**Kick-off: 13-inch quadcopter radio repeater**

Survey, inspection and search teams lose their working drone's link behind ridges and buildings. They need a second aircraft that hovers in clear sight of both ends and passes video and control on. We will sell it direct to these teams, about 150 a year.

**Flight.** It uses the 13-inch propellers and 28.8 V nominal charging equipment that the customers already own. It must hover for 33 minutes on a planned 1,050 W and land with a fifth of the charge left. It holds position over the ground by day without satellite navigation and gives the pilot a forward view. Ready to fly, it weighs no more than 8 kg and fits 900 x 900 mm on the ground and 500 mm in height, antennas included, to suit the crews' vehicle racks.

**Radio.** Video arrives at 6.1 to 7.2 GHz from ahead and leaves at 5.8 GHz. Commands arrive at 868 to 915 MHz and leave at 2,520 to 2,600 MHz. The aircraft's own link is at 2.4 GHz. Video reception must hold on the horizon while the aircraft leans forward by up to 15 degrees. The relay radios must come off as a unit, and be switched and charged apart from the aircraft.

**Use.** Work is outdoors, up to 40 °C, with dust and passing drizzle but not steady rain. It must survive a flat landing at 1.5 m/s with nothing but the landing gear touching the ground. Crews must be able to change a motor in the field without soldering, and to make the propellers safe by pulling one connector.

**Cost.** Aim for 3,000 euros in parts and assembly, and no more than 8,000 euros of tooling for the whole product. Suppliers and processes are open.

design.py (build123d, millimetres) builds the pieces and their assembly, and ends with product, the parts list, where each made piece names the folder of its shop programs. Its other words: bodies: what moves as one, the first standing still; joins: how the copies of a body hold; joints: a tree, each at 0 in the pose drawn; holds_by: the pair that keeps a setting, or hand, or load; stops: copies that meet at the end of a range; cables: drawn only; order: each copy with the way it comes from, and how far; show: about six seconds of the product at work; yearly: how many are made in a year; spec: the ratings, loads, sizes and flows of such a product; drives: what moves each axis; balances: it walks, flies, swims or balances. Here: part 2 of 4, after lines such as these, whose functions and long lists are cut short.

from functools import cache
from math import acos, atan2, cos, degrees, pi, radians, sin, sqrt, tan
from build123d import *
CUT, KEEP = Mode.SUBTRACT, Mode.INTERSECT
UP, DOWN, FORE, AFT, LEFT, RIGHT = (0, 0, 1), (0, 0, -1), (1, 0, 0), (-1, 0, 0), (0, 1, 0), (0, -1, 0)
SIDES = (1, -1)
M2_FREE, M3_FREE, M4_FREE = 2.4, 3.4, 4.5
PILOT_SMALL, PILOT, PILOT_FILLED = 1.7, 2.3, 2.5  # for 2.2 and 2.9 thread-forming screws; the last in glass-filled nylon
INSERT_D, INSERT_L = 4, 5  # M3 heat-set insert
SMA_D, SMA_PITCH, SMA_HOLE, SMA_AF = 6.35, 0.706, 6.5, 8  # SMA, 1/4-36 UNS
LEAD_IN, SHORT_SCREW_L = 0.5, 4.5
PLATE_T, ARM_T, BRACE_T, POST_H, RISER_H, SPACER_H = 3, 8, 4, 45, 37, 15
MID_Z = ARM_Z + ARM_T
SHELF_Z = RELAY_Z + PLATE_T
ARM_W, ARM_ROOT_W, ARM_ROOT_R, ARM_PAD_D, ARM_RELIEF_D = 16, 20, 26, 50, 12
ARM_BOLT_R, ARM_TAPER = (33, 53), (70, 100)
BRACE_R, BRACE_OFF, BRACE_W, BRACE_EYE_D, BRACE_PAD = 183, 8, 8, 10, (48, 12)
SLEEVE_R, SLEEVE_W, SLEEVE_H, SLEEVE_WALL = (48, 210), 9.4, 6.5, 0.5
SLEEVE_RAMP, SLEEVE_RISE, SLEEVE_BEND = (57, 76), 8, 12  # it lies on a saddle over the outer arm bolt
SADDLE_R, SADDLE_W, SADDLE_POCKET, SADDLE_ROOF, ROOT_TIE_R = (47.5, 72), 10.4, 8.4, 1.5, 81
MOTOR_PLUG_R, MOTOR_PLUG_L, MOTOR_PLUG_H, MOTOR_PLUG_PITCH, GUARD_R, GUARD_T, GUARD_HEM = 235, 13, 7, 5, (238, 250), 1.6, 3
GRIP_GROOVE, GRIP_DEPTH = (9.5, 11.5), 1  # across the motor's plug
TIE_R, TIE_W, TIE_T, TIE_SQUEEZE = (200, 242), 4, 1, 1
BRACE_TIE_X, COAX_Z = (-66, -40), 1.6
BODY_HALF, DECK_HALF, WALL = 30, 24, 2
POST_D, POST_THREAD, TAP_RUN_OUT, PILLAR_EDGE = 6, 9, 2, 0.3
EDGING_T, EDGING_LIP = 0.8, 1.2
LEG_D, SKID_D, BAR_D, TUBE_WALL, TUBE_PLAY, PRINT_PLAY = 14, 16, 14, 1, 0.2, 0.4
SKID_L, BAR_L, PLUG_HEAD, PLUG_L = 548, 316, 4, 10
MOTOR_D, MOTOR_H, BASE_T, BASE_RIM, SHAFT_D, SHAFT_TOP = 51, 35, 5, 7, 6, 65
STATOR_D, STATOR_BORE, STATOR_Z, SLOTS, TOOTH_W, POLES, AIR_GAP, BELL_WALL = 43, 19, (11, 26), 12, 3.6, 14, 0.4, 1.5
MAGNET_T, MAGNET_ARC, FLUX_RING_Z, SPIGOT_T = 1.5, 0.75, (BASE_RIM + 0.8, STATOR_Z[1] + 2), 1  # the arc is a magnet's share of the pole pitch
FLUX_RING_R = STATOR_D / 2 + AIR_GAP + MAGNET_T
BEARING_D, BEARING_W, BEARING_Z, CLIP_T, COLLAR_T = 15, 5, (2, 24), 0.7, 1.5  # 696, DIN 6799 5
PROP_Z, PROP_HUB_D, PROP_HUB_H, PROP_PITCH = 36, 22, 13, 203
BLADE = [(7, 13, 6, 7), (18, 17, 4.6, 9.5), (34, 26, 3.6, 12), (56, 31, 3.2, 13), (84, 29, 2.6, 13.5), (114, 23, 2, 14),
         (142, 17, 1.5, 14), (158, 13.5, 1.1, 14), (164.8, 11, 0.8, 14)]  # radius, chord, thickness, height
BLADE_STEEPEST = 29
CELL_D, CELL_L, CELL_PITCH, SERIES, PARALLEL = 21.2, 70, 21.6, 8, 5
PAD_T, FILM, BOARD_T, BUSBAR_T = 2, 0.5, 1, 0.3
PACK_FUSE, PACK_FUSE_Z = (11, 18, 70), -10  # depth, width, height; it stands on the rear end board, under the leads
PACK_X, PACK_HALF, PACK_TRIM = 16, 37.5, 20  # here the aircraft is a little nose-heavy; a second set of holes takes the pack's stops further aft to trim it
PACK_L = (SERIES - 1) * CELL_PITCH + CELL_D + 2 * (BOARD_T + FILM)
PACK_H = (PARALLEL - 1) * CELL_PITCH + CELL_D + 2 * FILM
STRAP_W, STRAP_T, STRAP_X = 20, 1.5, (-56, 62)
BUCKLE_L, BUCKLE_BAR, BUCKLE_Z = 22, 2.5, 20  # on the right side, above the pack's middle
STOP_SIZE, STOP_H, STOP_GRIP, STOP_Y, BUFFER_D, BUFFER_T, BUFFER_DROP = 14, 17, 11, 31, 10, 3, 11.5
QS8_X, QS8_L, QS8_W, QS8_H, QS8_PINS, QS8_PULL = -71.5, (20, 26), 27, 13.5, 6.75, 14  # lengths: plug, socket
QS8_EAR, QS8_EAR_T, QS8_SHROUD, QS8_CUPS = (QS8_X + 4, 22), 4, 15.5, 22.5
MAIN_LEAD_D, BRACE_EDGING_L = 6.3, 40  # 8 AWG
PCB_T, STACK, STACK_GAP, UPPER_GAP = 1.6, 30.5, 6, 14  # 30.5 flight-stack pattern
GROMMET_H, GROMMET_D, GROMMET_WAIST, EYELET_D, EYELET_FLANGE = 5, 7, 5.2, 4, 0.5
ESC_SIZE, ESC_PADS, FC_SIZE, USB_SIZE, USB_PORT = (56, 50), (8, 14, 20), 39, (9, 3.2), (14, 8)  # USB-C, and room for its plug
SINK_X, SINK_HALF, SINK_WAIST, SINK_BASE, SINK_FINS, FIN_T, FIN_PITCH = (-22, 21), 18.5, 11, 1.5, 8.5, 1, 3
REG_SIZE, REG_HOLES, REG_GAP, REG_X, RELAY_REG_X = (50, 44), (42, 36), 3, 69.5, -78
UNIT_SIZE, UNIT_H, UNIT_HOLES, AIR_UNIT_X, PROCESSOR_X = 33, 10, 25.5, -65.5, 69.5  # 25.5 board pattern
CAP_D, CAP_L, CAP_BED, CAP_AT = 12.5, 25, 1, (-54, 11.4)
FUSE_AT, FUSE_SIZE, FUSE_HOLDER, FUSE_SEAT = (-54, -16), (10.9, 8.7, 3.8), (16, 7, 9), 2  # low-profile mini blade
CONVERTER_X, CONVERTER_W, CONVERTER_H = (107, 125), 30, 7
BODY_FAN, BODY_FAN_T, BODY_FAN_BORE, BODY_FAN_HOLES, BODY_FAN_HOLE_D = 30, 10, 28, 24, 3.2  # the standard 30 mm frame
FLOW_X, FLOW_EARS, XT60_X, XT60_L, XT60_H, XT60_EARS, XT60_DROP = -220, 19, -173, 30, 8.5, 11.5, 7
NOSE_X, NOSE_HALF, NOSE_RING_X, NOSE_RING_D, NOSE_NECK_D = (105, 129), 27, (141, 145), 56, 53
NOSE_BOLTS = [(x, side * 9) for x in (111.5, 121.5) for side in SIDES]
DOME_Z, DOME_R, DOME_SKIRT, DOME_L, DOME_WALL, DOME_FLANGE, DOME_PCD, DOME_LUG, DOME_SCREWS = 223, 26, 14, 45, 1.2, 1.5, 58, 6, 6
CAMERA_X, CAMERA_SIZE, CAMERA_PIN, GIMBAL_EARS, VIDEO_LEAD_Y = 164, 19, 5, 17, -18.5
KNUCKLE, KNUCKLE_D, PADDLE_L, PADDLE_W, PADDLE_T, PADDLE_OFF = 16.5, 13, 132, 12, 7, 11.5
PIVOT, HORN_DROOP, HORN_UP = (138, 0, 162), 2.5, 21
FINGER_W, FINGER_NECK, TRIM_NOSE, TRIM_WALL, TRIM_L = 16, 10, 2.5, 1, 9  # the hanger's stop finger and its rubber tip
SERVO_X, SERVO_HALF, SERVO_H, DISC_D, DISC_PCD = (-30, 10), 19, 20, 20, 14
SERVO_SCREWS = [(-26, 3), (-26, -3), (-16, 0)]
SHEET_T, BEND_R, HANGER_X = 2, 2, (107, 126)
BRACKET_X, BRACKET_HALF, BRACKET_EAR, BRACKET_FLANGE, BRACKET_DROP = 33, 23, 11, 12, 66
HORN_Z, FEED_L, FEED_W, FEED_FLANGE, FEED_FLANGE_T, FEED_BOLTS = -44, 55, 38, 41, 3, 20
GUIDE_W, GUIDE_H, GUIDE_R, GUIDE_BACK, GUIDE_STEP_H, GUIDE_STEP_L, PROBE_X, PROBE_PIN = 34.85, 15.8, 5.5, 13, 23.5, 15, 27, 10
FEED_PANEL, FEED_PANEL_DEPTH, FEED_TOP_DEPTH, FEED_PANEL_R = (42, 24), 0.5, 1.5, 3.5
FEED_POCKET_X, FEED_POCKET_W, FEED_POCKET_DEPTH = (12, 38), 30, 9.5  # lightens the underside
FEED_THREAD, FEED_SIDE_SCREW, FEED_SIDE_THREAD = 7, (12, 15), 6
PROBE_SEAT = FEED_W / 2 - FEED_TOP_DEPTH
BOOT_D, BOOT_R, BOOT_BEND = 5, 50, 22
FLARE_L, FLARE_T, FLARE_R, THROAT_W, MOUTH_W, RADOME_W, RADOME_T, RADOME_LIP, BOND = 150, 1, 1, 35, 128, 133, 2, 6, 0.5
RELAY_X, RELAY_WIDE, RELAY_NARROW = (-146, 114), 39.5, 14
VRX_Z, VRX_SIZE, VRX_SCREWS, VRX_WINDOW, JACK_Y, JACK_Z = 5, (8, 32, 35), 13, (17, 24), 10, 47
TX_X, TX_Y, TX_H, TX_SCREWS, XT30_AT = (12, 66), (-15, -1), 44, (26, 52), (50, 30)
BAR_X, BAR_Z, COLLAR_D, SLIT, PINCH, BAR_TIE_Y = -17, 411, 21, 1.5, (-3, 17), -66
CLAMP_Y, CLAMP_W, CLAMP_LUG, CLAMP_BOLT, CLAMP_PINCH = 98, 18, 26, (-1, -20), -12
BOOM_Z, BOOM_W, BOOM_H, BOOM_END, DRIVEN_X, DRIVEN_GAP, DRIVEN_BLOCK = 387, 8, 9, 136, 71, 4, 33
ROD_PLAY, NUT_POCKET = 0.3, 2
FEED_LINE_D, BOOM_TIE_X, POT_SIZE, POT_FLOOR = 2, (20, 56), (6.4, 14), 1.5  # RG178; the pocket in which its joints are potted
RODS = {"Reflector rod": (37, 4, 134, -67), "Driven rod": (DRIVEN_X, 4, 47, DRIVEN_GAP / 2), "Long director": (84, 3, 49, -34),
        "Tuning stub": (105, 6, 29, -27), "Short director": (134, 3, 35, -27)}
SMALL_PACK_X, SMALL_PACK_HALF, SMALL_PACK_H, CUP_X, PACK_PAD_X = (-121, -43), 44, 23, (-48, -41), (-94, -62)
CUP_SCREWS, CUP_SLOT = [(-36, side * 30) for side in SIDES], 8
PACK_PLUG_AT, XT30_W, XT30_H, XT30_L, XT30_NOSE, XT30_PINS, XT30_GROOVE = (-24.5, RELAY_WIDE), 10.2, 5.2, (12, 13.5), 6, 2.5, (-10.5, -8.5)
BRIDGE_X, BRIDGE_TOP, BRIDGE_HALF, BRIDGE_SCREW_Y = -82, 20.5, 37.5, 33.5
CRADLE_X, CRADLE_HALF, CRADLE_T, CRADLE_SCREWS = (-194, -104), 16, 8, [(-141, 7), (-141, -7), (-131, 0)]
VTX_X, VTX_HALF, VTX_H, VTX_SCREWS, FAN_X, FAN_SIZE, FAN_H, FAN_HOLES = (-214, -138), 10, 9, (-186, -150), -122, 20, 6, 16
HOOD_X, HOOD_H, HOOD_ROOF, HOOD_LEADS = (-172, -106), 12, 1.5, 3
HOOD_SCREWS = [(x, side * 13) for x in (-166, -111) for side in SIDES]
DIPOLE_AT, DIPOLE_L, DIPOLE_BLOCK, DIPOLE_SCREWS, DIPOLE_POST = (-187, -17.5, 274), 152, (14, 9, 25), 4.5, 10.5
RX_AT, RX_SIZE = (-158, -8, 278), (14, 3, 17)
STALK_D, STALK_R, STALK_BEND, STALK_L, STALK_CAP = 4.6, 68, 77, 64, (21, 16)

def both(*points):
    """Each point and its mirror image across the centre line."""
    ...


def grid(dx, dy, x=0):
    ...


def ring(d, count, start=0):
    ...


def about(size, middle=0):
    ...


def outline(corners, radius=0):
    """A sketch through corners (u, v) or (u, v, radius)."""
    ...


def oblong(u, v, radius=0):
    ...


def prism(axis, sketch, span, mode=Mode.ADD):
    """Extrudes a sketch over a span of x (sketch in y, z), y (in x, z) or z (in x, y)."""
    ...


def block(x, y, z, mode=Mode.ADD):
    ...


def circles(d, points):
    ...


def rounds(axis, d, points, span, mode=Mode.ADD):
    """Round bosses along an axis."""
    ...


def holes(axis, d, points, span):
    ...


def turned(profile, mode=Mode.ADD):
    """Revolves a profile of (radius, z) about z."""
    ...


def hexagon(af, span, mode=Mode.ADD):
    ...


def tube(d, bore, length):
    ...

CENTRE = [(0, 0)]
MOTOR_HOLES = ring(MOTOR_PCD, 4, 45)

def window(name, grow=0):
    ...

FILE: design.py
def make_antenna_boom():
    """Its origin lies under the crossbar's axis, on the boom's own."""
    lug, half = BAR_Z - BOOM_Z - CLAMP_LUG, BOOM_H / 2
    bolt = (CLAMP_BOLT[0], BAR_Z - BOOM_Z + CLAMP_BOLT[1])
    feed, trough = DRIVEN_X - BAR_X, RODS["Driven rod"][1] + ROD_PLAY
    with BuildPart() as piece:
        prism("y", outline([(-8, -half, 2), (BOOM_END - BAR_X + 2, -half, 2), (BOOM_END - BAR_X + 2, half, 2), (22, half, 20), (8, half + 7, 3), (-8, half + 7, 3)]), about(BOOM_W))
        block((-5, 4), (-BOOM_W / 2 - 8, 0), (-half, lug))  # a ledge under the clamp's lug keeps the boom level
        prism("z", oblong(about(9, feed), about(BOOM_W + 1), 1.5), about(DRIVEN_BLOCK))
        rounds("z", 10, [(RODS[name][0] - BAR_X, 0) for name in ("Reflector rod", "Tuning stub")], about(BOOM_H))
        holes("y", M3_FREE, [bolt], about(BOOM_W))
        prism("y", Pos(*bolt) * outline(ring(5.9 / cos(pi / 6), 6)), (BOOM_W / 2 - NUT_POCKET, BOOM_W / 2), CUT)  # holds the nut
        for name, (x, d, length, foot) in RODS.items():
            if name != "Driven rod":
                holes("z", d + ROD_PLAY, [(x - BAR_X, 0)], (foot, foot + length))
        # The driven rods, with their leads soldered on, are laid into two troughs from the inboard side, against the web that sets their gap
        for side in SIDES:
            span = (side * DRIVEN_GAP / 2, side * DRIVEN_BLOCK / 2)
            holes("z", trough, [(feed, 0)], span)
            block(about(trough, feed), (0, BOOM_W), span, CUT)
        block(about(POT_SIZE[0], feed), (POT_FLOOR, BOOM_W), about(POT_SIZE[1]), CUT)
        block((BOOM_TIE_X[0] - BAR_X, feed), (BOOM_W / 2, BOOM_W), about(FEED_LINE_D + PRINT_PLAY), CUT)  # the feed line's groove
    return piece.part


def strap_loop(grow=0):
    """The way of the repeater's strap, round its pack and over the bridge, with z from the deck's top."""
    r = SMALL_PACK_H / 2
    corners = [(SMALL_PACK_HALF - r, -PLATE_T - PAD_T - r), (BRIDGE_HALF - r, BRIDGE_TOP - r)]
    with BuildSketch() as sketch:
        Polygon(*corners, *[(-y, z) for y, z in reversed(corners)], align=None)
        offset(amount=r + grow)
    return sketch.sketch


def make_strap_bridge():  # keeps the strap off the regulator board
    with BuildPart() as piece:
        prism("x", strap_loop(), about(STRAP_W + 2))
        block(about(STRAP_W + 2), about(2 * RELAY_WIDE), (0, BRIDGE_TOP), KEEP)
        prism("x", oblong(about(2 * BRIDGE_SCREW_Y - 9), (-10, BRIDGE_TOP - 3), 6), about(STRAP_W + 2), CUT)
        holes("z", INSERT_D, both((0, BRIDGE_SCREW_Y)), (0, INSERT_L + 2))
    return piece.part


def make_pack_cup():
    """Hangs under the repeater's deck, takes the front end of its pack and shuts its socket in against the deck."""
    (plug_x, mouth_y), rear = PACK_PLUG_AT, PACK_PLUG_AT[1] - XT30_L[1] - PRINT_PLAY / 2
    floor = -XT30_H - PRINT_PLAY / 2

    def section(grow):
        half, low, r = SMALL_PACK_HALF + grow, -PAD_T - SMALL_PACK_H - grow, SMALL_PACK_H / 2 + grow
        return outline([(-half, 0), (-half, low, r), (half, low, r), (half, 0)])
    with BuildPart() as piece:
        prism("x", section(WALL + 0.3), CUP_X)
        prism("x", section(0.6), (CUP_X[0], SMALL_PACK_X[1]), CUT)
        for x, y in CUP_SCREWS:
            prism("y", outline([(CUP_X[1], 0), (x + 5, 0), (x + 5, -9), (CUP_X[1], -18)]), about(9, y))
        # The socket's pocket, with a rib in its groove and a gap for its leads
        block(about(XT30_W + 2 * WALL, plug_x), (rear - WALL, mouth_y - WALL), (floor - WALL, 0))
        block(about(XT30_W + PRINT_PLAY, plug_x), (rear, mouth_y), (floor, 0), CUT)
        block(about(CUP_SLOT, plug_x), (rear - WALL, rear), (floor + 1, 0), CUT)
        block(about(XT30_W + PRINT_PLAY, plug_x), about(XT30_GROOVE[1] - XT30_GROOVE[0] - PRINT_PLAY, mouth_y + sum(XT30_GROOVE) / 2), (floor, floor + GRIP_DEPTH))
        holes("z", PILOT, CUP_SCREWS, (-8, 0))
        prism("x", oblong(about(CUP_SLOT), (-2 * SMALL_PACK_H, -8), 3), CUP_X, CUT)  # open below, so that the pack's lead is laid in and not threaded
    return piece.part


def make_transmitter_cradle():
    (dx, dy, dz), (rx, ry, rz) = DIPOLE_AT, RX_AT
    face = dy + DIPOLE_BLOCK[1] / 2
    with BuildPart() as piece:
        prism("z", oblong(CRADLE_X, about(2 * CRADLE_HALF), 3), (0, CRADLE_T))
        prism("y", oblong(about(DIPOLE_BLOCK[0], dx), (dz - SHELF_Z - DIPOLE_BLOCK[2] / 2, 1)), (face, face + DIPOLE_POST))
        block(about(10, rx), (ry, ry + 7.5), (rz - SHELF_Z - 5, 1))
        holes("y", PILOT_SMALL, [(dx + side * DIPOLE_SCREWS, dz - SHELF_Z) for side in SIDES], (face, face + DIPOLE_POST))
        holes("y", PILOT_SMALL, [(rx, rz - SHELF_Z)], (ry, ry + 7.5))
        holes("z", PILOT, CRADLE_SCREWS, (0, CRADLE_T))
        holes("z", PILOT_SMALL, HOOD_SCREWS + grid(FAN_HOLES, FAN_HOLES, FAN_X)[1:3], (0, CRADLE_T))
        holes("z", M2_FREE, [(x, 0) for x in VTX_SCREWS], (0, CRADLE_T))
        holes("z", 4.6, [(x, 0) for x in VTX_SCREWS], (0, CRADLE_T - WALL))
    return piece.part


def make_transmitter_cover():
    with BuildPart() as piece:
        prism("z", oblong(HOOD_X, about(2 * CRADLE_HALF), 3), (0, HOOD_H))
        chamfer(piece.edges().group_by(Axis.Z)[-1], 1)
        block(HOOD_X, about(2 * VTX_HALF + 1.2), (0, HOOD_H - HOOD_ROOF), CUT)
        # A baffle parts the fan's inlet from its outlet, so that the air runs along the transmitter's fins
        baffle = about(1.5, FAN_X - FAN_SIZE / 2 - 1.5)
        block(baffle, about(2 * CRADLE_HALF - 2), (FAN_H - 0.5, HOOD_H))
        for side in SIDES:
            block(baffle, about(4, side * HOOD_LEADS), (0, FAN_H + 2.4), CUT)
        for x in (-5, 0, 5):
            prism("z", oblong(about(3, FAN_X + x), about(15), 1.2), (0, HOOD_H), CUT)
        holes("z", M2_FREE, HOOD_SCREWS, (0, HOOD_H))
    return piece.part


# ---------------------------------------------------------------- horn
FLARE_RISE = (MOUTH_W - THROAT_W) / 2
FLARE_EDGE = sqrt(FLARE_L ** 2 + 2 * FLARE_RISE ** 2)
FLARE_SLOPE = atan2(FLARE_RISE, FLARE_L)
FLARE_BEND = degrees(acos(sin(FLARE_SLOPE) ** 2))
FLARE_SETBACK = FLARE_R * tan(radians(FLARE_BEND) / 2)
FLARE_GAP = sin(FLARE_SLOPE) * ((FLARE_R + FLARE_T) / cos(radians(FLARE_BEND) / 2) - FLARE_R)  # the bend's outside stands this far behind the throat


def flare_face():
    """One side of the flare from its bend outward, toward -y; the bend starts at y = 0."""
    along = -FLARE_RISE / FLARE_EDGE
    across = sqrt(1 - along ** 2)
    corner = lambda x, s: (x + s * along, FLARE_SETBACK - s * across)
    start = FLARE_SETBACK / across
    return [corner(0, start), corner(0, THROAT_W), corner(FLARE_EDGE, MOUTH_W), corner(FLARE_EDGE, start)]


def make_horn_half():
    face = flare_face()
    bend = Axis((0, 0, FLARE_T + FLARE_R), FORE)
    with BuildPart() as piece:
        prism("z", outline(face), (0, FLARE_T))
        revolve((Plane.XZ * oblong((face[0][0], face[-1][0]), (0, FLARE_T))).faces(), bend, FLARE_BEND)
        second = outline([(x, -y) for x, y in face]).rotate(bend, FLARE_BEND)
        extrude(second, FLARE_T, dir=Vector(UP).rotate(Axis.X, FLARE_BEND))
    return piece.part


def make_horn_feed():
    """The waveguide lies along x, with its back on x = 0."""
    with BuildPart() as piece:
        prism("x", oblong(about(FEED_FLANGE), about(FEED_FLANGE), 1), (0, FEED_L))
        with Locations(*[Rot(90 * k, 0, 0) for k in range(4)]):
            block((FEED_FLANGE_T, FEED_L - FEED_FLANGE_T), about(FEED_FLANGE), (FEED_W / 2, FEED_FLANGE), CUT)
        for side in SIDES:
            prism("y", oblong(about(FEED_PANEL[0], FEED_L / 2), about(FEED_PANEL[1]), FEED_PANEL_R), (side * (FEED_W / 2 - FEED_PANEL_DEPTH), side * FEED_W), CUT)
        prism("z", oblong(about(FEED_PANEL[0], FEED_L / 2), about(FEED_PANEL[1]), FEED_PANEL_R), (PROBE_SEAT, FEED_W), CUT)
        prism("z", oblong(FEED_POCKET_X, about(FEED_POCKET_W), FEED_PANEL_R), (-FEED_W, FEED_POCKET_DEPTH - FEED_W / 2), CUT)
        prism("x", oblong(about(GUIDE_W), about(GUIDE_H), GUIDE_R), (GUIDE_BACK, FEED_L), CUT)
        prism("x", oblong(about(GUIDE_W), about(GUIDE_STEP_H), GUIDE_R), (FEED_L - GUIDE_STEP_L, FEED_L), CUT)
        holes("x", 3, grid(FEED_BOLTS, FEED_BOLTS), (0, FEED_THREAD))
        holes("x", 2.5, grid(FEED_BOLTS, FEED_BOLTS), (0, FEED_THREAD + TAP_RUN_OUT))
        holes("y", 2, [FEED_SIDE_SCREW], (-FEED_W / 2, FEED_SIDE_THREAD - FEED_W / 2))
        holes("y", 1.6, [FEED_SIDE_SCREW], (-FEED_W / 2, FEED_SIDE_THREAD + TAP_RUN_OUT - FEED_W / 2))
        holes("z", SMA_D, [(PROBE_X, 0)], (0, FEED_W))  # tapped 1/4-36 for the SMA probe
    return piece.part


def make_horn_cover():
    """Its face lies on z = 0; the lip is set into the flare with an elastic adhesive."""
    foot = MOUTH_W - 2 * BOND
    tip = foot - 2 * RADOME_LIP * tan(FLARE_SLOPE)
    lip = lambda less: [Plane.XY.offset(z) * oblong(about(w - less), about(w - less), 4 - less / 2) for z, w in ((RADOME_T, foot), (RADOME_T + RADOME_LIP, tip))]
    with BuildPart() as piece:
        loft(lip(0), ruled=True)
        loft(lip(3.6), ruled=True, mode=CUT)
        prism("z", oblong(about(RADOME_W), about(RADOME_W), 4), (0, RADOME_T))
        chamfer(piece.edges().group_by(Axis.Z)[0], LEAD_IN)
    return piece.part


def channel(half, web, legs):
    """The section of a bent U, across and along its legs: half its inside width, its web's outside, its legs' end."""
    out, inside = half + SHEET_T, web - SHEET_T
    return [(-out, legs), (-out, web, BEND_R + SHEET_T), (out, web, BEND_R + SHEET_T), (out, legs), (half, legs), (half, inside, BEND_R), (-half, inside, BEND_R), (-half, legs)]


BRACKET_CHEEK = [(BRACKET_X, BRACKET_EAR), (-BRACKET_EAR, BRACKET_EAR, 10), (-BRACKET_EAR, -BRACKET_EAR, 10), (BRACKET_X - BRACKET_FLANGE, -BRACKET_EAR, 2),
                 (BRACKET_X - BRACKET_FLANGE, -BRACKET_DROP, 2), (BRACKET_X, -BRACKET_DROP)]
BRACKET_CHEEK_HOLES = [(M2_FREE, p) for p in ring(DISC_PCD, 8)] + [(4, (0, 0))]
BRACKET_WEB_HOLES = [(M3_FREE, (y, HORN_Z + z)) for y, z in grid(FEED_BOLTS, FEED_BOLTS)] + [(2.5, (0, 2))]


def make_horn_bracket():
    """Its origin lies on the tilt axis."""
    with BuildPart() as piece:
        prism("z", outline([(x, y, *r) for y, x, *r in channel(BRACKET_HALF, BRACKET_X, -BRACKET_EAR)]), (-BRACKET_DROP, BRACKET_EAR))
        prism("y", outline(BRACKET_CHEEK), about(4 * BRACKET_HALF), KEEP)
        for d, point in BRACKET_CHEEK_HOLES:
            holes("y", d, [point], about(4 * BRACKET_HALF))
        for d, point in BRACKET_WEB_HOLES:
            holes("x", d, [point], (0, BRACKET_X))
    return piece.part


HANGER_TOP = MID_Z - PIVOT[2]
HANGER_REAR, HANGER_FRONT = (x - PIVOT[0] for x in HANGER_X)
HANGER_CHEEK = [(HANGER_REAR, HANGER_TOP), (HANGER_REAR, -SERVO_H / 2, 3), (HANGER_FRONT, -SERVO_H / 2, 3), (HANGER_FRONT, HANGER_TOP)]
HORN_ON_STOP = Rot(0, HORN_DROOP, 0) * Pos(BRACKET_X - SHEET_T, 0, HORN_Z)  # the back of the bracket's web, behind the feed


def finger_corner(back, side, radius):
    point = (HORN_ON_STOP * Pos(-TRIM_NOSE - back, 0, side * FINGER_W / 2)).position
    return point.X, point.Z, radius


# The left cheek runs on under the servo as a finger, on which the horn rests for landing and without power
HANGER_FINGER = [(HANGER_REAR, HANGER_TOP), (HANGER_REAR, -SERVO_H / 2 - 5, 8), finger_corner(FINGER_NECK, -1, 6), finger_corner(0, -1, 1), finger_corner(0, 1, 1),
                 finger_corner(FINGER_NECK, 1, 4), (HANGER_FRONT, -SERVO_H / 2 - 2, 6), (HANGER_FRONT, HANGER_TOP)]
HANGER_WEB_HOLES = [(x - PIVOT[0], y) for x, y in NOSE_BOLTS]


def make_servo_hanger():
    """Its origin lies on the tilt axis."""
    with BuildPart() as piece:
        prism("x", outline(channel(SERVO_HALF, HANGER_TOP, 0)), (HANGER_REAR, HANGER_FRONT))
        for side, cheek in zip(SIDES, (HANGER_FINGER, HANGER_CHEEK)):
            prism("y", outline([(HANGER_REAR, 0), *cheek[1:-1], (HANGER_FRONT, 0)]), (side * SERVO_HALF, side * (SERVO_HALF + SHEET_T)))
        holes("y", M2_FREE, SERVO_SCREWS, about(4 * SERVO_HALF))
        holes("z", M3_FREE, HANGER_WEB_HOLES, (0, HANGER_TOP))
    return piece.part


def make_regulator_board():  # conformal coated on both sides; its plugs stay in and are sealed with silicone
    with BuildPart() as piece:
        prism("z", oblong(about(REG_SIZE[0]), about(REG_SIZE[1]), 3), (0, PCB_T))
        holes("z", 3.2, grid(*REG_HOLES), (0, PCB_T))
    return piece.part


# ---------------------------------------------------------------- bought: motor and propeller
def make_motor_base():
    """The leads leave toward -x."""
    r, top = MOTOR_D / 2, BEARING_Z[1] + BEARING_W
    with BuildPart() as piece:
        turned([(0, 0), (r - 1, 0), (r, 1), (r, BASE_RIM), (r - BELL_WALL, BASE_RIM), (r - BELL_WALL, BASE_T), (10.5, BASE_T), (10.5, STATOR_Z[0]),
                (STATOR_BORE / 2, STATOR_Z[0]), (STATOR_BORE / 2, top), (0, top)])
        holes("z", BEARING_D - 2, CENTRE, (0, top))
        holes("z", BEARING_D, CENTRE, (0, BEARING_Z[0] + BEARING_W))
        holes("z", BEARING_D, CENTRE, (BEARING_Z[1], top))
        holes("z", 4, MOTOR_HOLES, (0, BASE_T))
        holes("z", 9, ring(36, 4), (0, BASE_T))
        block((-r, -18), about(12), (0.8, BASE_RIM), CUT)
    return piece.part


def make_motor_stator():  # a stack of insulated 0.35 laminations, drawn as one
    r, shoe = STATOR_D / 2, 1.5
    with BuildPart() as piece:
        with BuildSketch(Plane.XY.offset(STATOR_Z[0])):
            Circle(r)
            Circle(r - shoe, mode=CUT)
            with PolarLocations(r, SLOTS, 180 / SLOTS):
                Rectangle(5, 2, mode=CUT)
            with PolarLocations(r / 2 + 4, SLOTS):
                Rectangle(r - 10, TOOTH_W)
            Circle(12)
            Circle(STATOR_BORE / 2, mode=CUT)
        extrude(amount=STATOR_Z[1] - STATOR_Z[0])
    return piece.part


def make_motor_winding():
    low, high, inner, outer = STATOR_Z[0] - 3, STATOR_Z[1] + 3, 12.1, 19.2
    with BuildPart() as piece:
        with BuildSketch(Plane.XY.offset(low)):
            with PolarLocations(0, SLOTS):
                Polygon((inner, -2.9), (outer, -4.7), (outer, 4.7), (inner, 2.9), align=None)
        extrude(amount=high - low)
        with PolarLocations(0, SLOTS):
            block((inner, outer), about(TOOTH_W), STATOR_Z, CUT)
        turned([(13, low - 1), (15, low - 1), (15, low + 1), (13, low + 1)])
    return piece.part


def make_motor_bell():
    """Its spigot is bonded into the flux ring."""
    r, seat, inner = MOTOR_D / 2, BEARING_Z[1] + BEARING_W, FLUX_RING_R - SPIGOT_T
    with BuildPart() as piece:
        turned([(inner, STATOR_Z[1]), (FLUX_RING_R, STATOR_Z[1]), (FLUX_RING_R, FLUX_RING_Z[1]), (r, FLUX_RING_Z[1]),
                (r, MOTOR_H - 3), (r - 2, MOTOR_H - 0.5), (10, MOTOR_H - 0.5), (9, PROP_Z), (SHAFT_D / 2, PROP_Z),
                (SHAFT_D / 2, seat + COLLAR_T), (6, seat + COLLAR_T), (8, seat + 2.5), (r - 4, seat + 2.5), (inner, seat + 1)])
        with BuildSketch(Plane.XY.offset(seat + 1)):
            with PolarLocations(0, 6):
                add(outline([(11.5, -3), (20.5, -8), (20.5, 8), (11.5, 3)], 1.8))
        extrude(amount=MOTOR_H, mode=CUT)
    return piece.part


def make_motor_flux_ring():
    """The bell's steel skirt, which carries the magnets and closes their field."""
    with BuildPart() as piece:
        rounds("z", MOTOR_D, CENTRE, FLUX_RING_Z)
        holes("z", 2 * FLUX_RING_R, CENTRE, FLUX_RING_Z)
    return piece.part


def make_motor_magnet():
    with BuildPart() as piece:
        revolve((Plane.XZ * oblong((FLUX_RING_R - MAGNET_T, FLUX_RING_R), STATOR_Z)).faces(), Axis.Z, MAGNET_ARC * 360 / POLES)
    return piece.part


def make_motor_shaft():
    r, groove, seat = SHAFT_D / 2, (BEARING_Z[0] - CLIP_T - 0.05, BEARING_Z[0]), BEARING_Z[1] + BEARING_W
    with BuildPart() as piece:
        turned([(0, 0.2), (r, 0.2), (r, groove[0]), (2.5, groove[0]), (2.5, groove[1]), (r, groove[1]),
                (r, seat), (4.3, seat), (4.3, seat + COLLAR_T), (r, seat + COLLAR_T), (r, SHAFT_TOP - 0.7), (r - 0.7, SHAFT_TOP), (0, SHAFT_TOP)])
    return piece.part


def make_bearing_outer_ring():
    return tube(BEARING_D, 9.2, BEARING_W)


def make_bearing_inner_ring():
    return tube(8.9, SHAFT_D, BEARING_W)


def make_shaft_clip():
    with BuildPart() as piece:
        add(tube(11, 5, CLIP_T))
        block((0, 6), about(4.1), (0, CLIP_T), CUT)
    return piece.part


def make_propeller(hand):
    """hand 1 turns anticlockwise from above."""
    sections = []
    for radius, chord, thick, height in BLADE:
        angle = min(degrees(atan2(PROP_PITCH, 2 * pi * radius)), BLADE_STEEPEST if radius > PROP_HUB_D else 22)
        lead, tail, camber = Vector(0.42 * chord * hand, 0), Vector(-0.58 * chord * hand, 0), 0.03 * chord
        with BuildSketch(Plane.YZ.offset(radius)) as section:
            with BuildLine():
                Spline(lead, (0.3 * chord * hand, camber + 0.4 * thick), (0, camber + 0.6 * thick), (-0.3 * chord * hand, 0.7 * camber + 0.35 * thick), tail)
                Spline(tail, (-0.3 * chord * hand, 0.7 * camber - 0.2 * thick), (0, camber - 0.4 * thick), (0.3 * chord * hand, 0.3 * camber - 0.35 * thick), lead)
            make_face()
        sections.append(Pos(0, 0, height - camber) * section.sketch.rotate(Axis.X, angle * hand))
    with BuildPart() as blade:
        loft(sections)
    with BuildPart() as piece:
        rounds("z", PROP_HUB_D, CENTRE, (0, PROP_HUB_H))
        with PolarLocations(0, 3):
            add(blade.part)
        holes("z", SHAFT_D, CENTRE, (0, PROP_HUB_H))
    return piece.part


def make_propeller_nut():
    with BuildPart() as piece:
        turned([(0, 0), (7, 0), (7, 1.1), (4.7, 2.4), (4.7, 9, 0.8), (0, 9)])
        hexagon(10, (1, 6.5))
        holes("z", SHAFT_D, CENTRE, (0, 9))
    return piece.part

def make_lead_sleeve():
    """At each end a cable tie draws it down on the leads, and sits in that waist."""
    waist = SLEEVE_H - TIE_SQUEEZE
    start = Plane.YZ.offset(SLEEVE_R[0]) * Pos(0, SLEEVE_RISE)
    with BuildLine(Plane.XZ) as path:
        FilletPolyline((SLEEVE_R[0], SLEEVE_RISE), (SLEEVE_RAMP[0], SLEEVE_RISE), (SLEEVE_RAMP[1], 0), (SLEEVE_R[1], 0), radius=SLEEVE_BEND)
    with BuildPart() as piece:
        sweep(start * oblong(about(SLEEVE_W), (0, SLEEVE_H), 1.6), path.line)
        for r in (ROOT_TIE_R, TIE_R[0]):
            block(about(TIE_W, r), about(SLEEVE_W), (waist, SLEEVE_H), CUT)
        sweep(start * oblong(about(SLEEVE_W - 2 * SLEEVE_WALL), (SLEEVE_WALL, waist - SLEEVE_WALL), 1.1), path.line, mode=CUT)
    return piece.part


def motor_plug_section(wall):
    """Keyed by one cut corner."""
    half, top = ARM_W / 2 - wall, MOTOR_PLUG_H - wall
    return outline([(-half, wall), (half, wall), (half, top - 1.2), (half - 1.2, top), (-half, top)])


MOTOR_PINS = [(k * MOTOR_PLUG_PITCH, MOTOR_PLUG_H / 2) for k in (-1, 0, 1)]


def make_motor_plug():
    """The motor's half has the pins, inside a shroud that opens toward -x."""
    with BuildPart() as piece:
        prism("x", motor_plug_section(0), (0, MOTOR_PLUG_L))
        prism("x", motor_plug_section(0.6), (0, 8), CUT)
        rounds("x", 3.5, MOTOR_PINS, (1, 8))
        block(GRIP_GROOVE, about(ARM_W), (MOTOR_PLUG_H - GRIP_DEPTH, MOTOR_PLUG_H), CUT)
    return piece.part


def make_motor_socket():
    with BuildPart() as piece:
        prism("x", motor_plug_section(0), (-MOTOR_PLUG_L, 0))
        prism("x", motor_plug_section(0.65), (0, 7.5))
        holes("x", 3.5, MOTOR_PINS, (0, 7.5))
    return piece.part


def make_guard_tie():
    half, top = ARM_W / 2 + PRINT_PLAY / 2 + GUARD_T, ARM_T + MOTOR_PLUG_H + GUARD_T
    side = lambda t: [(ARM_W / 2 + t, -t, t), (ARM_W / 2 + t, 1 - t / 2), (half + t, GUARD_HEM - t / 2), (half + t, top + t, 2 + t)]
    loop = lambda t: outline(side(t) + [(-y, *rest) for y, *rest in reversed(side(t))])
    with BuildPart() as piece:
        prism("x", loop(TIE_T), about(TIE_W))
        block(about(TIE_W + 1), about(5), (top, top + 3.5))
        prism("x", loop(0), about(TIE_W + 1), CUT)
    return piece.part


def make_cable_tie(r):
    """Round the arm and its sleeve, r from the middle."""
    taper = min(max((ARM_TAPER[1] - r + TIE_W / 2 + 0.5) / (ARM_TAPER[1] - ARM_TAPER[0]), 0), 1)
    half, top = (ARM_W + taper * (ARM_ROOT_W - ARM_W)) / 2, ARM_T + SLEEVE_H - TIE_SQUEEZE
    loop = lambda t: outline([(-half - t, -t, t), (half + t, -t, t), (half + t, ARM_T + t / 2), (SLEEVE_W / 2 + t / 2, top + t), (-SLEEVE_W / 2 - t / 2, top + t), (-half - t, ARM_T + t / 2)])
    with BuildPart() as piece:
        prism("x", loop(TIE_T), about(TIE_W))
        block(about(TIE_W + 1), (half, half + 4), (0, 5))
        prism("x", loop(0), about(TIE_W + 1), CUT)
    return piece.part


def make_brace_tie():  # holds a blade antenna's lead
    half, top = BRACE_W / 2, COAX_Z + 1
    loop = lambda t: outline([(-half - t, -BRACE_T - t, t), (half + t, -BRACE_T - t, t), (half + t, t / 2), (1 + t / 2, top + t), (-1 - t / 2, top + t), (-half - t, t / 2)])
    with BuildPart() as piece:
        prism("x", loop(0.8), about(2.5))
        prism("x", loop(0), about(2.5), CUT)
    return piece.part


def make_edging(name):  # keeps the leads off the carbon's edge
    with BuildPart() as piece:
        prism("z", window(name), (0, PLATE_T))
        for span in ((-EDGING_T, 0), (PLATE_T, PLATE_T + EDGING_T)):
            prism("z", window(name, EDGING_LIP), span)
        prism("z", window(name, -EDGING_T), (-EDGING_T, PLATE_T + EDGING_T), CUT)
    return piece.part


def make_brace_edging():
    """A rubber channel on the rear brace's front edge, which lies at x = 0, behind the battery's leads"""
    with BuildPart() as piece:
        prism("y", oblong((-BRACE_PAD[1] / 2, TRIM_WALL), (-TRIM_WALL, BRACE_T + TRIM_WALL), TRIM_WALL / 2), about(BRACE_EDGING_L))
        block((-BRACE_PAD[1], 0), about(BRACE_EDGING_L), (0, BRACE_T), CUT)
    return piece.part


def make_boom_tie():  # holds the rod antenna's feed line to the boom
    side, top, line = BOOM_W / 2, BOOM_H / 2, FEED_LINE_D / 2
    loop = lambda t: outline([(-side - t, -top - t, t), (side + t / 2, -top - t), (side + 2 * line + t, -line - t / 2), (side + 2 * line + t, line + t / 2),
                              (side + t / 2, top + t), (-side - t, top + t, t)])
    with BuildPart() as piece:
        prism("x", loop(0.8), about(2.5))
        prism("x", loop(0), about(2.5), CUT)
    return piece.part


def make_crossbar_tie():
    """Holds the rod antenna's feed line; its tail is left long."""
    with BuildPart() as piece:
        rounds("y", BAR_D + 1.6, CENTRE, about(2.5))
        prism("y", outline([(-2, -BAR_D / 2), (2, -BAR_D / 2), (2, -10), (21, -19), (20.5, -20), (-2, -10.5)]), about(2.5))
        holes("y", BAR_D, CENTRE, about(2.5))
        holes("y", FEED_LINE_D, [(0, 0.1 - (BAR_D + FEED_LINE_D) / 2)], about(2.5))
    return piece.part


def make_tube_plug(d):
    """Its three ribs are drawn folded to the tube's bore"""
    bore = d / 2 - TUBE_WALL
    ribs = [corner for z in (-2, -5, -8) for corner in ((bore - 0.6, z), (bore + 0.02, z), (bore + 0.02, z - 1), (bore - 0.6, z - 1.8))]
    with BuildPart() as piece:
        turned([(0, PLUG_HEAD), (d / 2, PLUG_HEAD, 3), (d / 2, 0), (bore - 0.6, 0), *ribs, (bore - 0.6, -PLUG_L), (bore - 1.6, -PLUG_L), (bore - 1.6, 1), (0, 1)])
    return piece.part


# ---------------------------------------------------------------- bought: batteries and plugs
CELL_COLUMNS = [(k - (SERIES - 1) / 2) * CELL_PITCH for k in range(SERIES)]
CELL_ROWS = [(k - (PARALLEL - 1) / 2) * CELL_PITCH for k in range(PARALLEL)]


def make_battery_cell():
    with BuildPart() as piece:
        turned([(0, 0), (CELL_D / 2, 0), (CELL_D / 2, CELL_L - 1), (5, CELL_L - 1), (5, CELL_L), (0, CELL_L)])
    return piece.part


def make_busbar(columns):
    with BuildPart() as piece:
        prism("y", oblong(about(columns * CELL_PITCH - 6), about(PACK_H - 8), 4), about(BUSBAR_T))
    return piece.part


def make_battery_end_board():
    with BuildPart() as piece:
        prism("x", oblong(about(CELL_L + 2), about(PACK_H - 6), 3), about(BOARD_T))
    return piece.part


def make_pack_fuse():
    """A sleeved strip fuse in the pack's plus lead; its back lies on x = 0"""
    depth, width, height = PACK_FUSE
    with BuildPart() as piece:
        prism("x", oblong(about(width), about(height), 3), (-depth, 0))
        chamfer(piece.faces().sort_by(Axis.X)[0].edges(), 1.5)
    return piece.part


def make_battery_sleeve():
    """The shrunk film sags between the lowest cells, and leaves an oval open at each end."""
    def side(less):
        x, z, r = PACK_L / 2 - less, PACK_H / 2 - less, CELL_D / 2 + FILM - less
        with BuildSketch() as sketch:
            add(oblong((-x, x), (-z + 3.5, z), 1.5))
            with Locations(*[(column, CELL_ROWS[0]) for column in CELL_COLUMNS]):
                Circle(r)
        return sketch.sketch
    with BuildPart() as piece:
        prism("y", side(0), about(2 * PACK_HALF))
        prism("x", oblong(about(2 * PACK_HALF), about(PACK_H + 0.02), 2), about(PACK_L), KEEP)
        prism("y", side(FILM), about(2 * (PACK_HALF - 1)), CUT)
        with BuildSketch(Plane.YZ):
            with Locations((0, -4)):
                Ellipse(32, 45)
        extrude(amount=PACK_L, both=True, mode=CUT)
    return piece.part


def make_battery_strap():  # a closed loop with its buckle, without its overlap
    low, high, face = -PACK_H / 2, PACK_H / 2 + PAD_T + PLATE_T, -PACK_HALF - STRAP_T
    with BuildPart() as piece:
        prism("x", oblong(about(2 * (PACK_HALF + STRAP_T)), (low - STRAP_T, high + STRAP_T), STRAP_T), about(STRAP_W))
        block(about(STRAP_W), about(2 * PACK_HALF), (low, high), CUT)
        buckle = oblong(about(STRAP_W + 2 * BUCKLE_BAR), about(BUCKLE_L, BUCKLE_Z), BUCKLE_BAR) - oblong(about(STRAP_W), about(BUCKLE_L - 2 * BUCKLE_BAR, BUCKLE_Z))
        prism("y", buckle, (face - BUCKLE_BAR, face + STRAP_T / 2))
    return piece.part


def make_repeater_pack():
    with BuildPart() as piece:
        prism("x", oblong(about(2 * SMALL_PACK_HALF), (-SMALL_PACK_H, 0), SMALL_PACK_H / 2 - 0.01), SMALL_PACK_X)
        chamfer(piece.faces().sort_by(Axis.X)[0].edges(), 2)
    return piece.part


def make_repeater_strap():  # a closed loop without its buckle and overlap
    with BuildPart() as piece:
        prism("x", strap_loop(STRAP_T), about(STRAP_W))
        prism("x", strap_loop(), about(STRAP_W), CUT)
    return piece.part


QS8_CONTACTS = [(side * QS8_PINS, -QS8_H / 2) for side in SIDES]


def xt_section(width, height):
    """The keyed outline of a power plug, hanging from z = 0."""
    return outline([(-width / 2, 0), (-width / 2, -height), (width / 2 - 2, -height), (width / 2, 2 - height), (width / 2, -2), (width / 2 - 2, 0)])


def qs8_nose(wall):
    return Pos(0, -wall) * xt_section(QS8_W - 2 * wall, QS8_H - 2 * wall)


def make_battery_socket():
    """The aircraft's half has the pins, inside a shroud; its leads are soldered into their cups from above."""
    ears = both((QS8_EAR[0] - QS8_X, QS8_EAR[1]))
    with BuildPart() as piece:
        prism("x", xt_section(QS8_W, QS8_H), (0, QS8_SHROUD))
        prism("x", qs8_nose(1), (QS8_SHROUD, QS8_L[1]))
        prism("z", oblong(about(8, ears[0][0]), about(2 * QS8_EAR[1] + 8), 3), (-QS8_EAR_T, 0))
        holes("z", M3_FREE, ears, (-QS8_EAR_T, 0))
        prism("x", qs8_nose(1), (0, 13), CUT)
        rounds("x", 8, QS8_CONTACTS, (1, 13))
    return piece.part


def make_battery_plug():
    """The live half: its contacts lie sunk in its nose."""
    with BuildPart() as piece:
        prism("x", xt_section(QS8_W, QS8_H), (-QS8_L[0], 0))
        prism("x", qs8_nose(1.1), (0, 12.5))
        holes("x", 8, QS8_CONTACTS, (0, 12.5))
    return piece.part


def make_stop_buffer():
    with BuildPart() as piece:
        turned([(0, 0), (BUFFER_D / 2, 0), (0.42 * BUFFER_D, -BUFFER_T), (0, -BUFFER_T)])
    return piece.part


def make_service_socket():
    """A right-angle XT60. Its leads leave forward; its contacts open downward, where the plug has room"""
    with BuildPart() as piece:
        prism("x", xt_section(16, XT60_H), about(XT60_L))
        prism("z", oblong(about(6), about(2 * XT60_EARS + 6), 2), (-2, 0))
        holes("z", M2_FREE, both((0, XT60_EARS)), (-2, 0))
        holes("z", 3.5, [(side * 3.6 - 6, 0) for side in SIDES], (-XT60_H, -1))
    return piece.part


XT30_CONTACTS = [(side * XT30_PINS, -XT30_H / 2) for side in SIDES]


def xt30_section(wall):
    """Keyed by two cut corners, and hanging from z = 0."""
    half, top, low = XT30_W / 2 - wall, -wall, wall - XT30_H
    return outline([(-half, top), (-half, low), (half - 1, low), (half, low + 1), (half, top - 1), (half - 1, top)])


def make_repeater_socket():
    """The repeater's half has the pins, inside a shroud that opens toward +y"""
    with BuildPart() as piece:
        prism("y", xt30_section(0), (-XT30_L[1], 0))
        prism("y", xt30_section(0.6), (-XT30_NOSE, 0), CUT)
        rounds("y", 2, XT30_CONTACTS, (-XT30_NOSE, -1))
        block(about(XT30_W), XT30_GROOVE, (-XT30_H, GRIP_DEPTH - XT30_H), CUT)
    return piece.part


def make_repeater_plug():
    """The pack's half is live: its contacts lie sunk in its nose"""
    with BuildPart() as piece:
        prism("y", xt30_section(0), (0, XT30_L[0]))
        prism("y", xt30_section(0.65), (0.5 - XT30_NOSE, 0))
        holes("y", 2, XT30_CONTACTS, (-XT30_NOSE, 0))
    return piece.part


def make_transmitter_plug():
    """A right-angle XT30, the live half; its contacts open toward +y."""
    with BuildPart() as piece:
        prism("y", oblong(about(18), about(7), 1), (-5, 0))
        holes("y", 2, [(side * 2.5, 0) for side in SIDES], (-4.2, 0))
    return piece.part


# ---------------------------------------------------------------- bought: boards, cameras, radios
def make_speed_controller():
    with BuildPart() as piece:
        prism("z", oblong(about(ESC_SIZE[0]), about(ESC_SIZE[1]), 3), (0, PCB_T))
        for side in SIDES:
            block((-ESC_SIZE[0] / 2 - 6, 0), (side * 1.5, side * 12), (0, PCB_T))  # battery tabs
        with GridLocations(7, 7, 3, 6):
            block(about(6), about(5), (-1, PCB_T + 1))  # transistors
        with GridLocations(36, 7, 2, 3):
            block(about(6), about(5), (-1, PCB_T + 1))
        block((23, 27), about(10), (PCB_T, PCB_T + 3))  # socket of the signal lead
        holes("z", 3.2, grid(STACK, STACK), (0, PCB_T))
    return piece.part


def make_controller_heat_sink():
    """Lies on the speed controller's transistors, with its fins along the air's way"""
    top = SINK_BASE + SINK_FINS
    with BuildPart() as piece:
        block(SINK_X, about(2 * SINK_HALF), (0, SINK_BASE))
        with GridLocations(0, FIN_PITCH, 1, int(2 * SINK_HALF / FIN_PITCH) + 1):
            block(SINK_X, about(FIN_T), (0, top))
        for x, y in grid(2, 2):
            block((x * SINK_WAIST, x * STACK), (y * SINK_WAIST, y * STACK), (0, top), CUT)
    return piece.part


def make_flight_controller():
    with BuildPart() as piece:
        prism("z", oblong(about(FC_SIZE), about(FC_SIZE), 3), (0, PCB_T))
        block(about(10), about(10), (PCB_T, PCB_T + 1.4))  # processor
        block((-12, -9), about(3), (PCB_T, PCB_T + 1))  # gyroscope
        block((8, 10), about(2.5), (PCB_T, PCB_T + 1))  # barometer
        with PolarLocations(0, 4):
            block((FC_SIZE / 2 - 4.5, FC_SIZE / 2), about(18), (PCB_T, PCB_T + 3))  # sockets
        block(about(USB_SIZE[0]), (FC_SIZE / 2 - 7, FC_SIZE / 2), (-USB_SIZE[1], 0))
        holes("z", GROMMET_WAIST, grid(STACK, STACK), (0, PCB_T))
    return piece.part


def make_grommet():  # as its eyelet squeezes it, by a tenth of its height
    lip, bore, waist, rim = (GROMMET_H - PCB_T) / 2, EYELET_D / 2, GROMMET_WAIST / 2, GROMMET_D / 2
    with BuildPart() as piece:
        turned([(bore, 0), (rim, 0), (rim, lip), (waist, lip), (waist, lip + PCB_T), (rim, lip + PCB_T), (rim, GROMMET_H), (bore, GROMMET_H)])
    return piece.part


def make_grommet_eyelet():  # takes the nut's pull past the grommet
    top = GROMMET_H + EYELET_FLANGE
    with BuildPart() as piece:
        turned([(1.6, 0), (EYELET_D / 2, 0), (EYELET_D / 2, GROMMET_H), (GROMMET_D / 2, GROMMET_H), (GROMMET_D / 2, top), (1.6, top)])
    return piece.part


def make_capacitor():  # lies in a bed of silicone adhesive
    with BuildPart() as piece:
        rounds("x", CAP_D, CENTRE, (-CAP_L, 0))
        block((2 - CAP_L, -2), about(7), (-CAP_D / 2 - CAP_BED, -CAP_D / 4))
    return piece.part


def make_fuse_holder():
    """Its leads leave at y = 0; the fuse is drawn out toward -y"""
    width, depth, height = FUSE_HOLDER
    with BuildPart() as piece:
        prism("z", oblong(about(width), (-depth, 0), 1), (0, height))
        block(about(FUSE_SIZE[0]), (-depth, -FUSE_SEAT), about(FUSE_SIZE[2] - 0.04, height / 2), CUT)
    return piece.part


def make_service_fuse():
    width, depth, height = FUSE_SIZE
    with BuildPart() as piece:
        block(about(width), (-depth, 0), about(height))
    return piece.part


def make_servo_converter():  # a sleeved module
    with BuildPart() as piece:
        prism("x", oblong(about(CONVERTER_W), (0, CONVERTER_H), 2), CONVERTER_X)
    return piece.part


def make_body_fan():
    """It blows toward -z, out past its struts. Its blades are left out"""
    with BuildPart() as piece:
        prism("z", oblong(about(BODY_FAN), about(BODY_FAN), 2), (0, BODY_FAN_T))
        holes("z", BODY_FAN_BORE, CENTRE, (0, BODY_FAN_T))
        rounds("z", 15, CENTRE, (0, BODY_FAN_T - 1))
        with PolarLocations(0, 3):
            block((0, BODY_FAN / 2 - 0.5), about(1.5), (0, 1.5))
        holes("z", BODY_FAN_HOLE_D, grid(BODY_FAN_HOLES, BODY_FAN_HOLES), (0, BODY_FAN_T))
    return piece.part


def make_cased_unit(fins):
    """A board in a finned case that hangs from z = 0, with its sockets at the sides"""
    with BuildPart() as piece:
        prism("z", oblong(about(UNIT_SIZE), about(UNIT_SIZE), 1), (-UNIT_H, 0))
        with GridLocations(0, FIN_PITCH, 1, int(UNIT_SIZE / FIN_PITCH)):
            block(about(UNIT_SIZE), about(FIN_T), (-UNIT_H - fins, -UNIT_H))
        holes("z", 2, grid(UNIT_HOLES, UNIT_HOLES), (-5, 0))
    return piece.part


def make_optical_camera():
    with BuildPart() as piece:
        loft([oblong(about(32), about(26), 3), Plane.XY.offset(-11) * oblong(about(20), about(22), 3)], ruled=True)
        prism("z", oblong(about(2 * FLOW_EARS + 6), about(8), 3), (-2, 0))
        rounds("z", 14, CENTRE, (-15, -11))
        holes("z", 10, CENTRE, (-15, -14))
        holes("z", M2_FREE, [(side * FLOW_EARS, 0) for side in SIDES], (-2, 0))
    return piece.part


def make_dome():
    lugs = ring(DOME_PCD, DOME_SCREWS)
    with BuildPart() as piece:
        with BuildSketch(Plane.XZ):
            with Locations((0, DOME_SKIRT)):
                Ellipse(DOME_R, DOME_L)
                Ellipse(DOME_R - DOME_WALL, DOME_L - DOME_WALL, mode=CUT)
                Rectangle(DOME_R, DOME_L, align=Align.MIN, mode=KEEP)
            add(oblong((DOME_R - DOME_WALL, DOME_R), (0, DOME_SKIRT)))
        revolve(axis=Axis.Z)
        turned([(DOME_R - DOME_WALL, 0), (NOSE_RING_D / 2, 0), (NOSE_RING_D / 2, DOME_FLANGE), (DOME_R - DOME_WALL, DOME_FLANGE)])
        rounds("z", DOME_LUG, lugs, (0, DOME_FLANGE))
        holes("z", M2_FREE, lugs, (0, DOME_FLANGE))
    return piece.part


def make_gimbal():
    """The camera's yoke with its motor; the origin lies on the tilt axis."""
    back, side = NOSE_RING_X[1] - CAMERA_X, CAMERA_SIZE / 2 + 0.5
    with BuildPart() as piece:
        prism("x", oblong((-side - 2, side + 9), about(18), 2), (back, back + 2))
        prism("x", oblong(about(12), about(2 * GIMBAL_EARS + 6), 3), (back, back + 2))
        for y in ((side + 7, side + 9), (-side - 2, -side)):
            prism("y", outline([(back, -6), (6, -6, 5), (6, 6, 5), (back, 6)]), y)
        rounds("y", 16, CENTRE, (side, side + 7))
        holes("y", CAMERA_PIN, CENTRE, (-side - 2, side + 5))
        holes("x", M2_FREE, [(0, s * GIMBAL_EARS) for s in SIDES], (back, back + 2))
        holes("x", 8, CENTRE, (back, back + 2))
    return piece.part


def make_camera():
    half = CAMERA_SIZE / 2
    with BuildPart() as piece:
        prism("y", oblong(about(CAMERA_SIZE), about(CAMERA_SIZE), 3), about(CAMERA_SIZE))
        rounds("x", 14, CENTRE, (half, CAMERA_SIZE))
        holes("x", 10, CENTRE, (CAMERA_SIZE - 1, CAMERA_SIZE))
        rounds("y", CAMERA_PIN - 0.06, CENTRE, (-half - 2.5, half + 5))
        holes("y", 2.4, CENTRE, (-half - 2.5, -half))  # the video lead leaves along the axis, so that tilting only twists it
    return piece.part


def make_servo_case():
    with BuildPart() as piece:
        prism("y", oblong(SERVO_X, about(SERVO_H), 2), about(2 * SERVO_HALF))
        holes("y", 6, CENTRE, about(2 * SERVO_HALF))
        for side in SIDES:
            holes("y", 2, SERVO_SCREWS, (side * (SERVO_HALF - 5), side * SERVO_HALF))
    return piece.part


def make_servo_output():
    with BuildPart() as piece:
        rounds("y", 5.94, CENTRE, about(2 * BRACKET_HALF))
        for side in SIDES:
            rounds("y", DISC_D, CENTRE, (side * (SERVO_HALF + 0.3), side * BRACKET_HALF))
        holes("y", 2, ring(DISC_PCD, 4), about(2 * BRACKET_HALF))
    return piece.part


def make_finger_buffer():
    """A rubber channel on the hanger's finger; its nose is at x = 0"""
    half = SHEET_T / 2 + TRIM_WALL
    with BuildPart() as piece:
        prism("z", outline([(0, half, TRIM_WALL), (-TRIM_L, half), (-TRIM_L, -half), (0, -half, TRIM_WALL)]), about(FINGER_W - 2))
        block((-TRIM_L, -TRIM_NOSE), about(SHEET_T), about(FINGER_W), CUT)
    return piece.part


def make_video_receiver():
    """Its display looks along +x from x = 0."""
    depth, width, height = VRX_SIZE
    with BuildPart() as piece:
        prism("x", oblong(about(width), (0, height), 2), (-depth, 0))
        holes("x", 2, [(side * VRX_SCREWS, 5) for side in SIDES], (-5, 0))
    return piece.part


def make_control_transmitter():
    x, z = XT30_AT
    with BuildPart() as piece:
        prism("y", outline([(TX_X[0], 0), (TX_X[1], 0), (TX_X[1], TX_H, 3), (TX_X[0] + 7, TX_H, 3), (TX_X[0], TX_H - 20, 3)]), TX_Y)
        holes("z", 2, [(s, sum(TX_Y) / 2) for s in TX_SCREWS], (0, 5))
        rounds("y", 2, [(x + side * 2.5, z - WALL) for side in SIDES], (TX_Y[0] - 4, TX_Y[0]))
    return piece.part


def make_video_transmitter():
    with BuildPart() as piece:
        prism("x", oblong(about(2 * VTX_HALF), (0, VTX_H), 1), VTX_X)
        with GridLocations(0, 3.6, 1, 5):
            block(VTX_X, about(1.4), (VTX_H - 1.5, VTX_H), CUT)
        rounds("x", SMA_D, [(0, VTX_H / 2)], (VTX_X[0] - 7, VTX_X[0]))
        holes("z", 2, [(x, 0) for x in VTX_SCREWS], (0, 5))
    return piece.part


def make_fan():
    with BuildPart() as piece:
        prism("z", oblong(about(FAN_SIZE), about(FAN_SIZE), 2), (0, FAN_H))
        holes("z", 15, CENTRE, (1, FAN_H))
        block((-FAN_SIZE / 2, 0), about(11), (1, FAN_H - 1), CUT)
        rounds("z", 9, CENTRE, (1, FAN_H - 0.5))
        holes("z", M2_FREE, grid(FAN_HOLES, FAN_HOLES), (0, FAN_H))
    return piece.part


def make_control_receiver():
    width, thick, height = RX_SIZE
    with BuildPart() as piece:
        prism("y", oblong(about(width), about(height), 1.5), (-thick, 0))
        holes("y", M2_FREE, CENTRE, (-thick, 0))
    return piece.part


# ---------------------------------------------------------------- bought: antennas and their connectors
def make_dipole():
    width, depth, height = DIPOLE_BLOCK
    with BuildPart() as piece:
        prism("z", oblong(about(width), about(depth), 1), about(height))
        rounds("z", 1.2, CENTRE, about(DIPOLE_L))
        holes("y", M2_FREE, [(side * DIPOLE_SCREWS, 0) for side in SIDES], about(depth))
    return piece.part


def make_stalk_antenna():
    """Its plug opens toward +x."""
    (cap_d, cap_h), plug = STALK_CAP, 11
    bend = Axis((-plug, 0, STALK_R), LEFT)
    with BuildPart() as piece:
        revolve((Plane.YZ.offset(-plug) * circles(STALK_D, CENTRE)).faces(), bend, STALK_BEND)
        rounds("x", SMA_AF + 0.6, CENTRE, (-plug, 0))
        with Locations(Pos(-plug, 0, STALK_R) * Rot(0, STALK_BEND, 0) * Pos(0, 0, -STALK_R) * Rot(0, -90, 0)):
            Cylinder(STALK_D / 2, STALK_L, align=(Align.CENTER, Align.CENTER, Align.MIN))
            with Locations(Pos(0, 0, STALK_L + cap_h / 2 - 1) * Rot(0, 8, 0)):
                Cylinder(cap_d / 2, cap_h)
        fillet([e for e in piece.edges().filter_by(GeomType.CIRCLE) if abs(e.radius - cap_d / 2) < 0.01], 2.5)
        holes("x", SMA_D, CENTRE, (-6, 0))
    return piece.part


def make_antenna_knuckle():
    """Its plug opens toward -y."""
    with BuildPart() as piece:
        rounds("y", 10, CENTRE, (0, KNUCKLE))
        rounds("x", KNUCKLE_D, [(KNUCKLE, 0)], about(10))
        block(about(4), (KNUCKLE - KNUCKLE_D / 2 - 1.5, 2 * KNUCKLE), about(2 * KNUCKLE_D), CUT)
        holes("x", 3, [(KNUCKLE, 0)], about(10))
        holes("y", SMA_D, CENTRE, (0, 5))
    return piece.part


def make_blade_antenna():
    """Hangs from its rivet, which lies along x."""
    near, far = about(PADDLE_W, PADDLE_OFF)
    with BuildPart() as piece:
        prism("x", outline([(near, 11, 1), (near, -PADDLE_L, 4), (far, -PADDLE_L, 4), (far, 11, 2)]), about(PADDLE_T))
        chamfer(piece.faces().filter_by(Axis.X).edges(), 0.9)
        holes("x", KNUCKLE_D + 1, CENTRE, about(PADDLE_T))
        prism("x", outline([(-5, 5, 4), (-5, -5, 4), (near + 1, -18), (far - 2, -18), (far - 2, 5)]), about(4))
        rounds("x", 3, CENTRE, about(11))
    return piece.part


def make_sma_jack():
    """A bulkhead jack; its flange bears on z = 0."""
    with BuildPart() as piece:
        hexagon(SMA_AF, (-2, 0))
        rounds("z", 4, CENTRE, (-7, -2))
        rounds("z", SMA_D, CENTRE, (0, 12))
    return piece.part


def make_sma_nut():
    with BuildPart() as piece:
        hexagon(SMA_AF, (0, 3))
        holes("z", SMA_D, CENTRE, (0, 3))
    return piece.part


def make_horn_probe():
    wall = PROBE_SEAT - GUIDE_H / 2
    with BuildPart() as piece:
        turned([(0, -wall - PROBE_PIN), (0.65, -wall - PROBE_PIN), (0.65, -wall), (SMA_D / 2, -wall), (SMA_D / 2, 0), (7, 0), (7, 2), (SMA_D / 2, 2), (SMA_D / 2, 12), (0, 12)])
        hexagon(SMA_AF + 1, (2, 6))
    return piece.part


def make_coax_plug():
    with BuildPart() as piece:
        hexagon(SMA_AF, (0, 7))
        rounds("z", 6, CENTRE, (7, 9))
        holes("z", SMA_D, CENTRE, (0, 5))
    return piece.part


def make_plug_boot():
    """It leans the lead forward, so that this passes ahead of the dome with the horn raised."""
    with BuildPart() as piece:
        revolve(circles(BOOT_D, CENTRE).faces(), Axis((BOOT_R, 0, 0), LEFT), BOOT_BEND)
    return piece.part
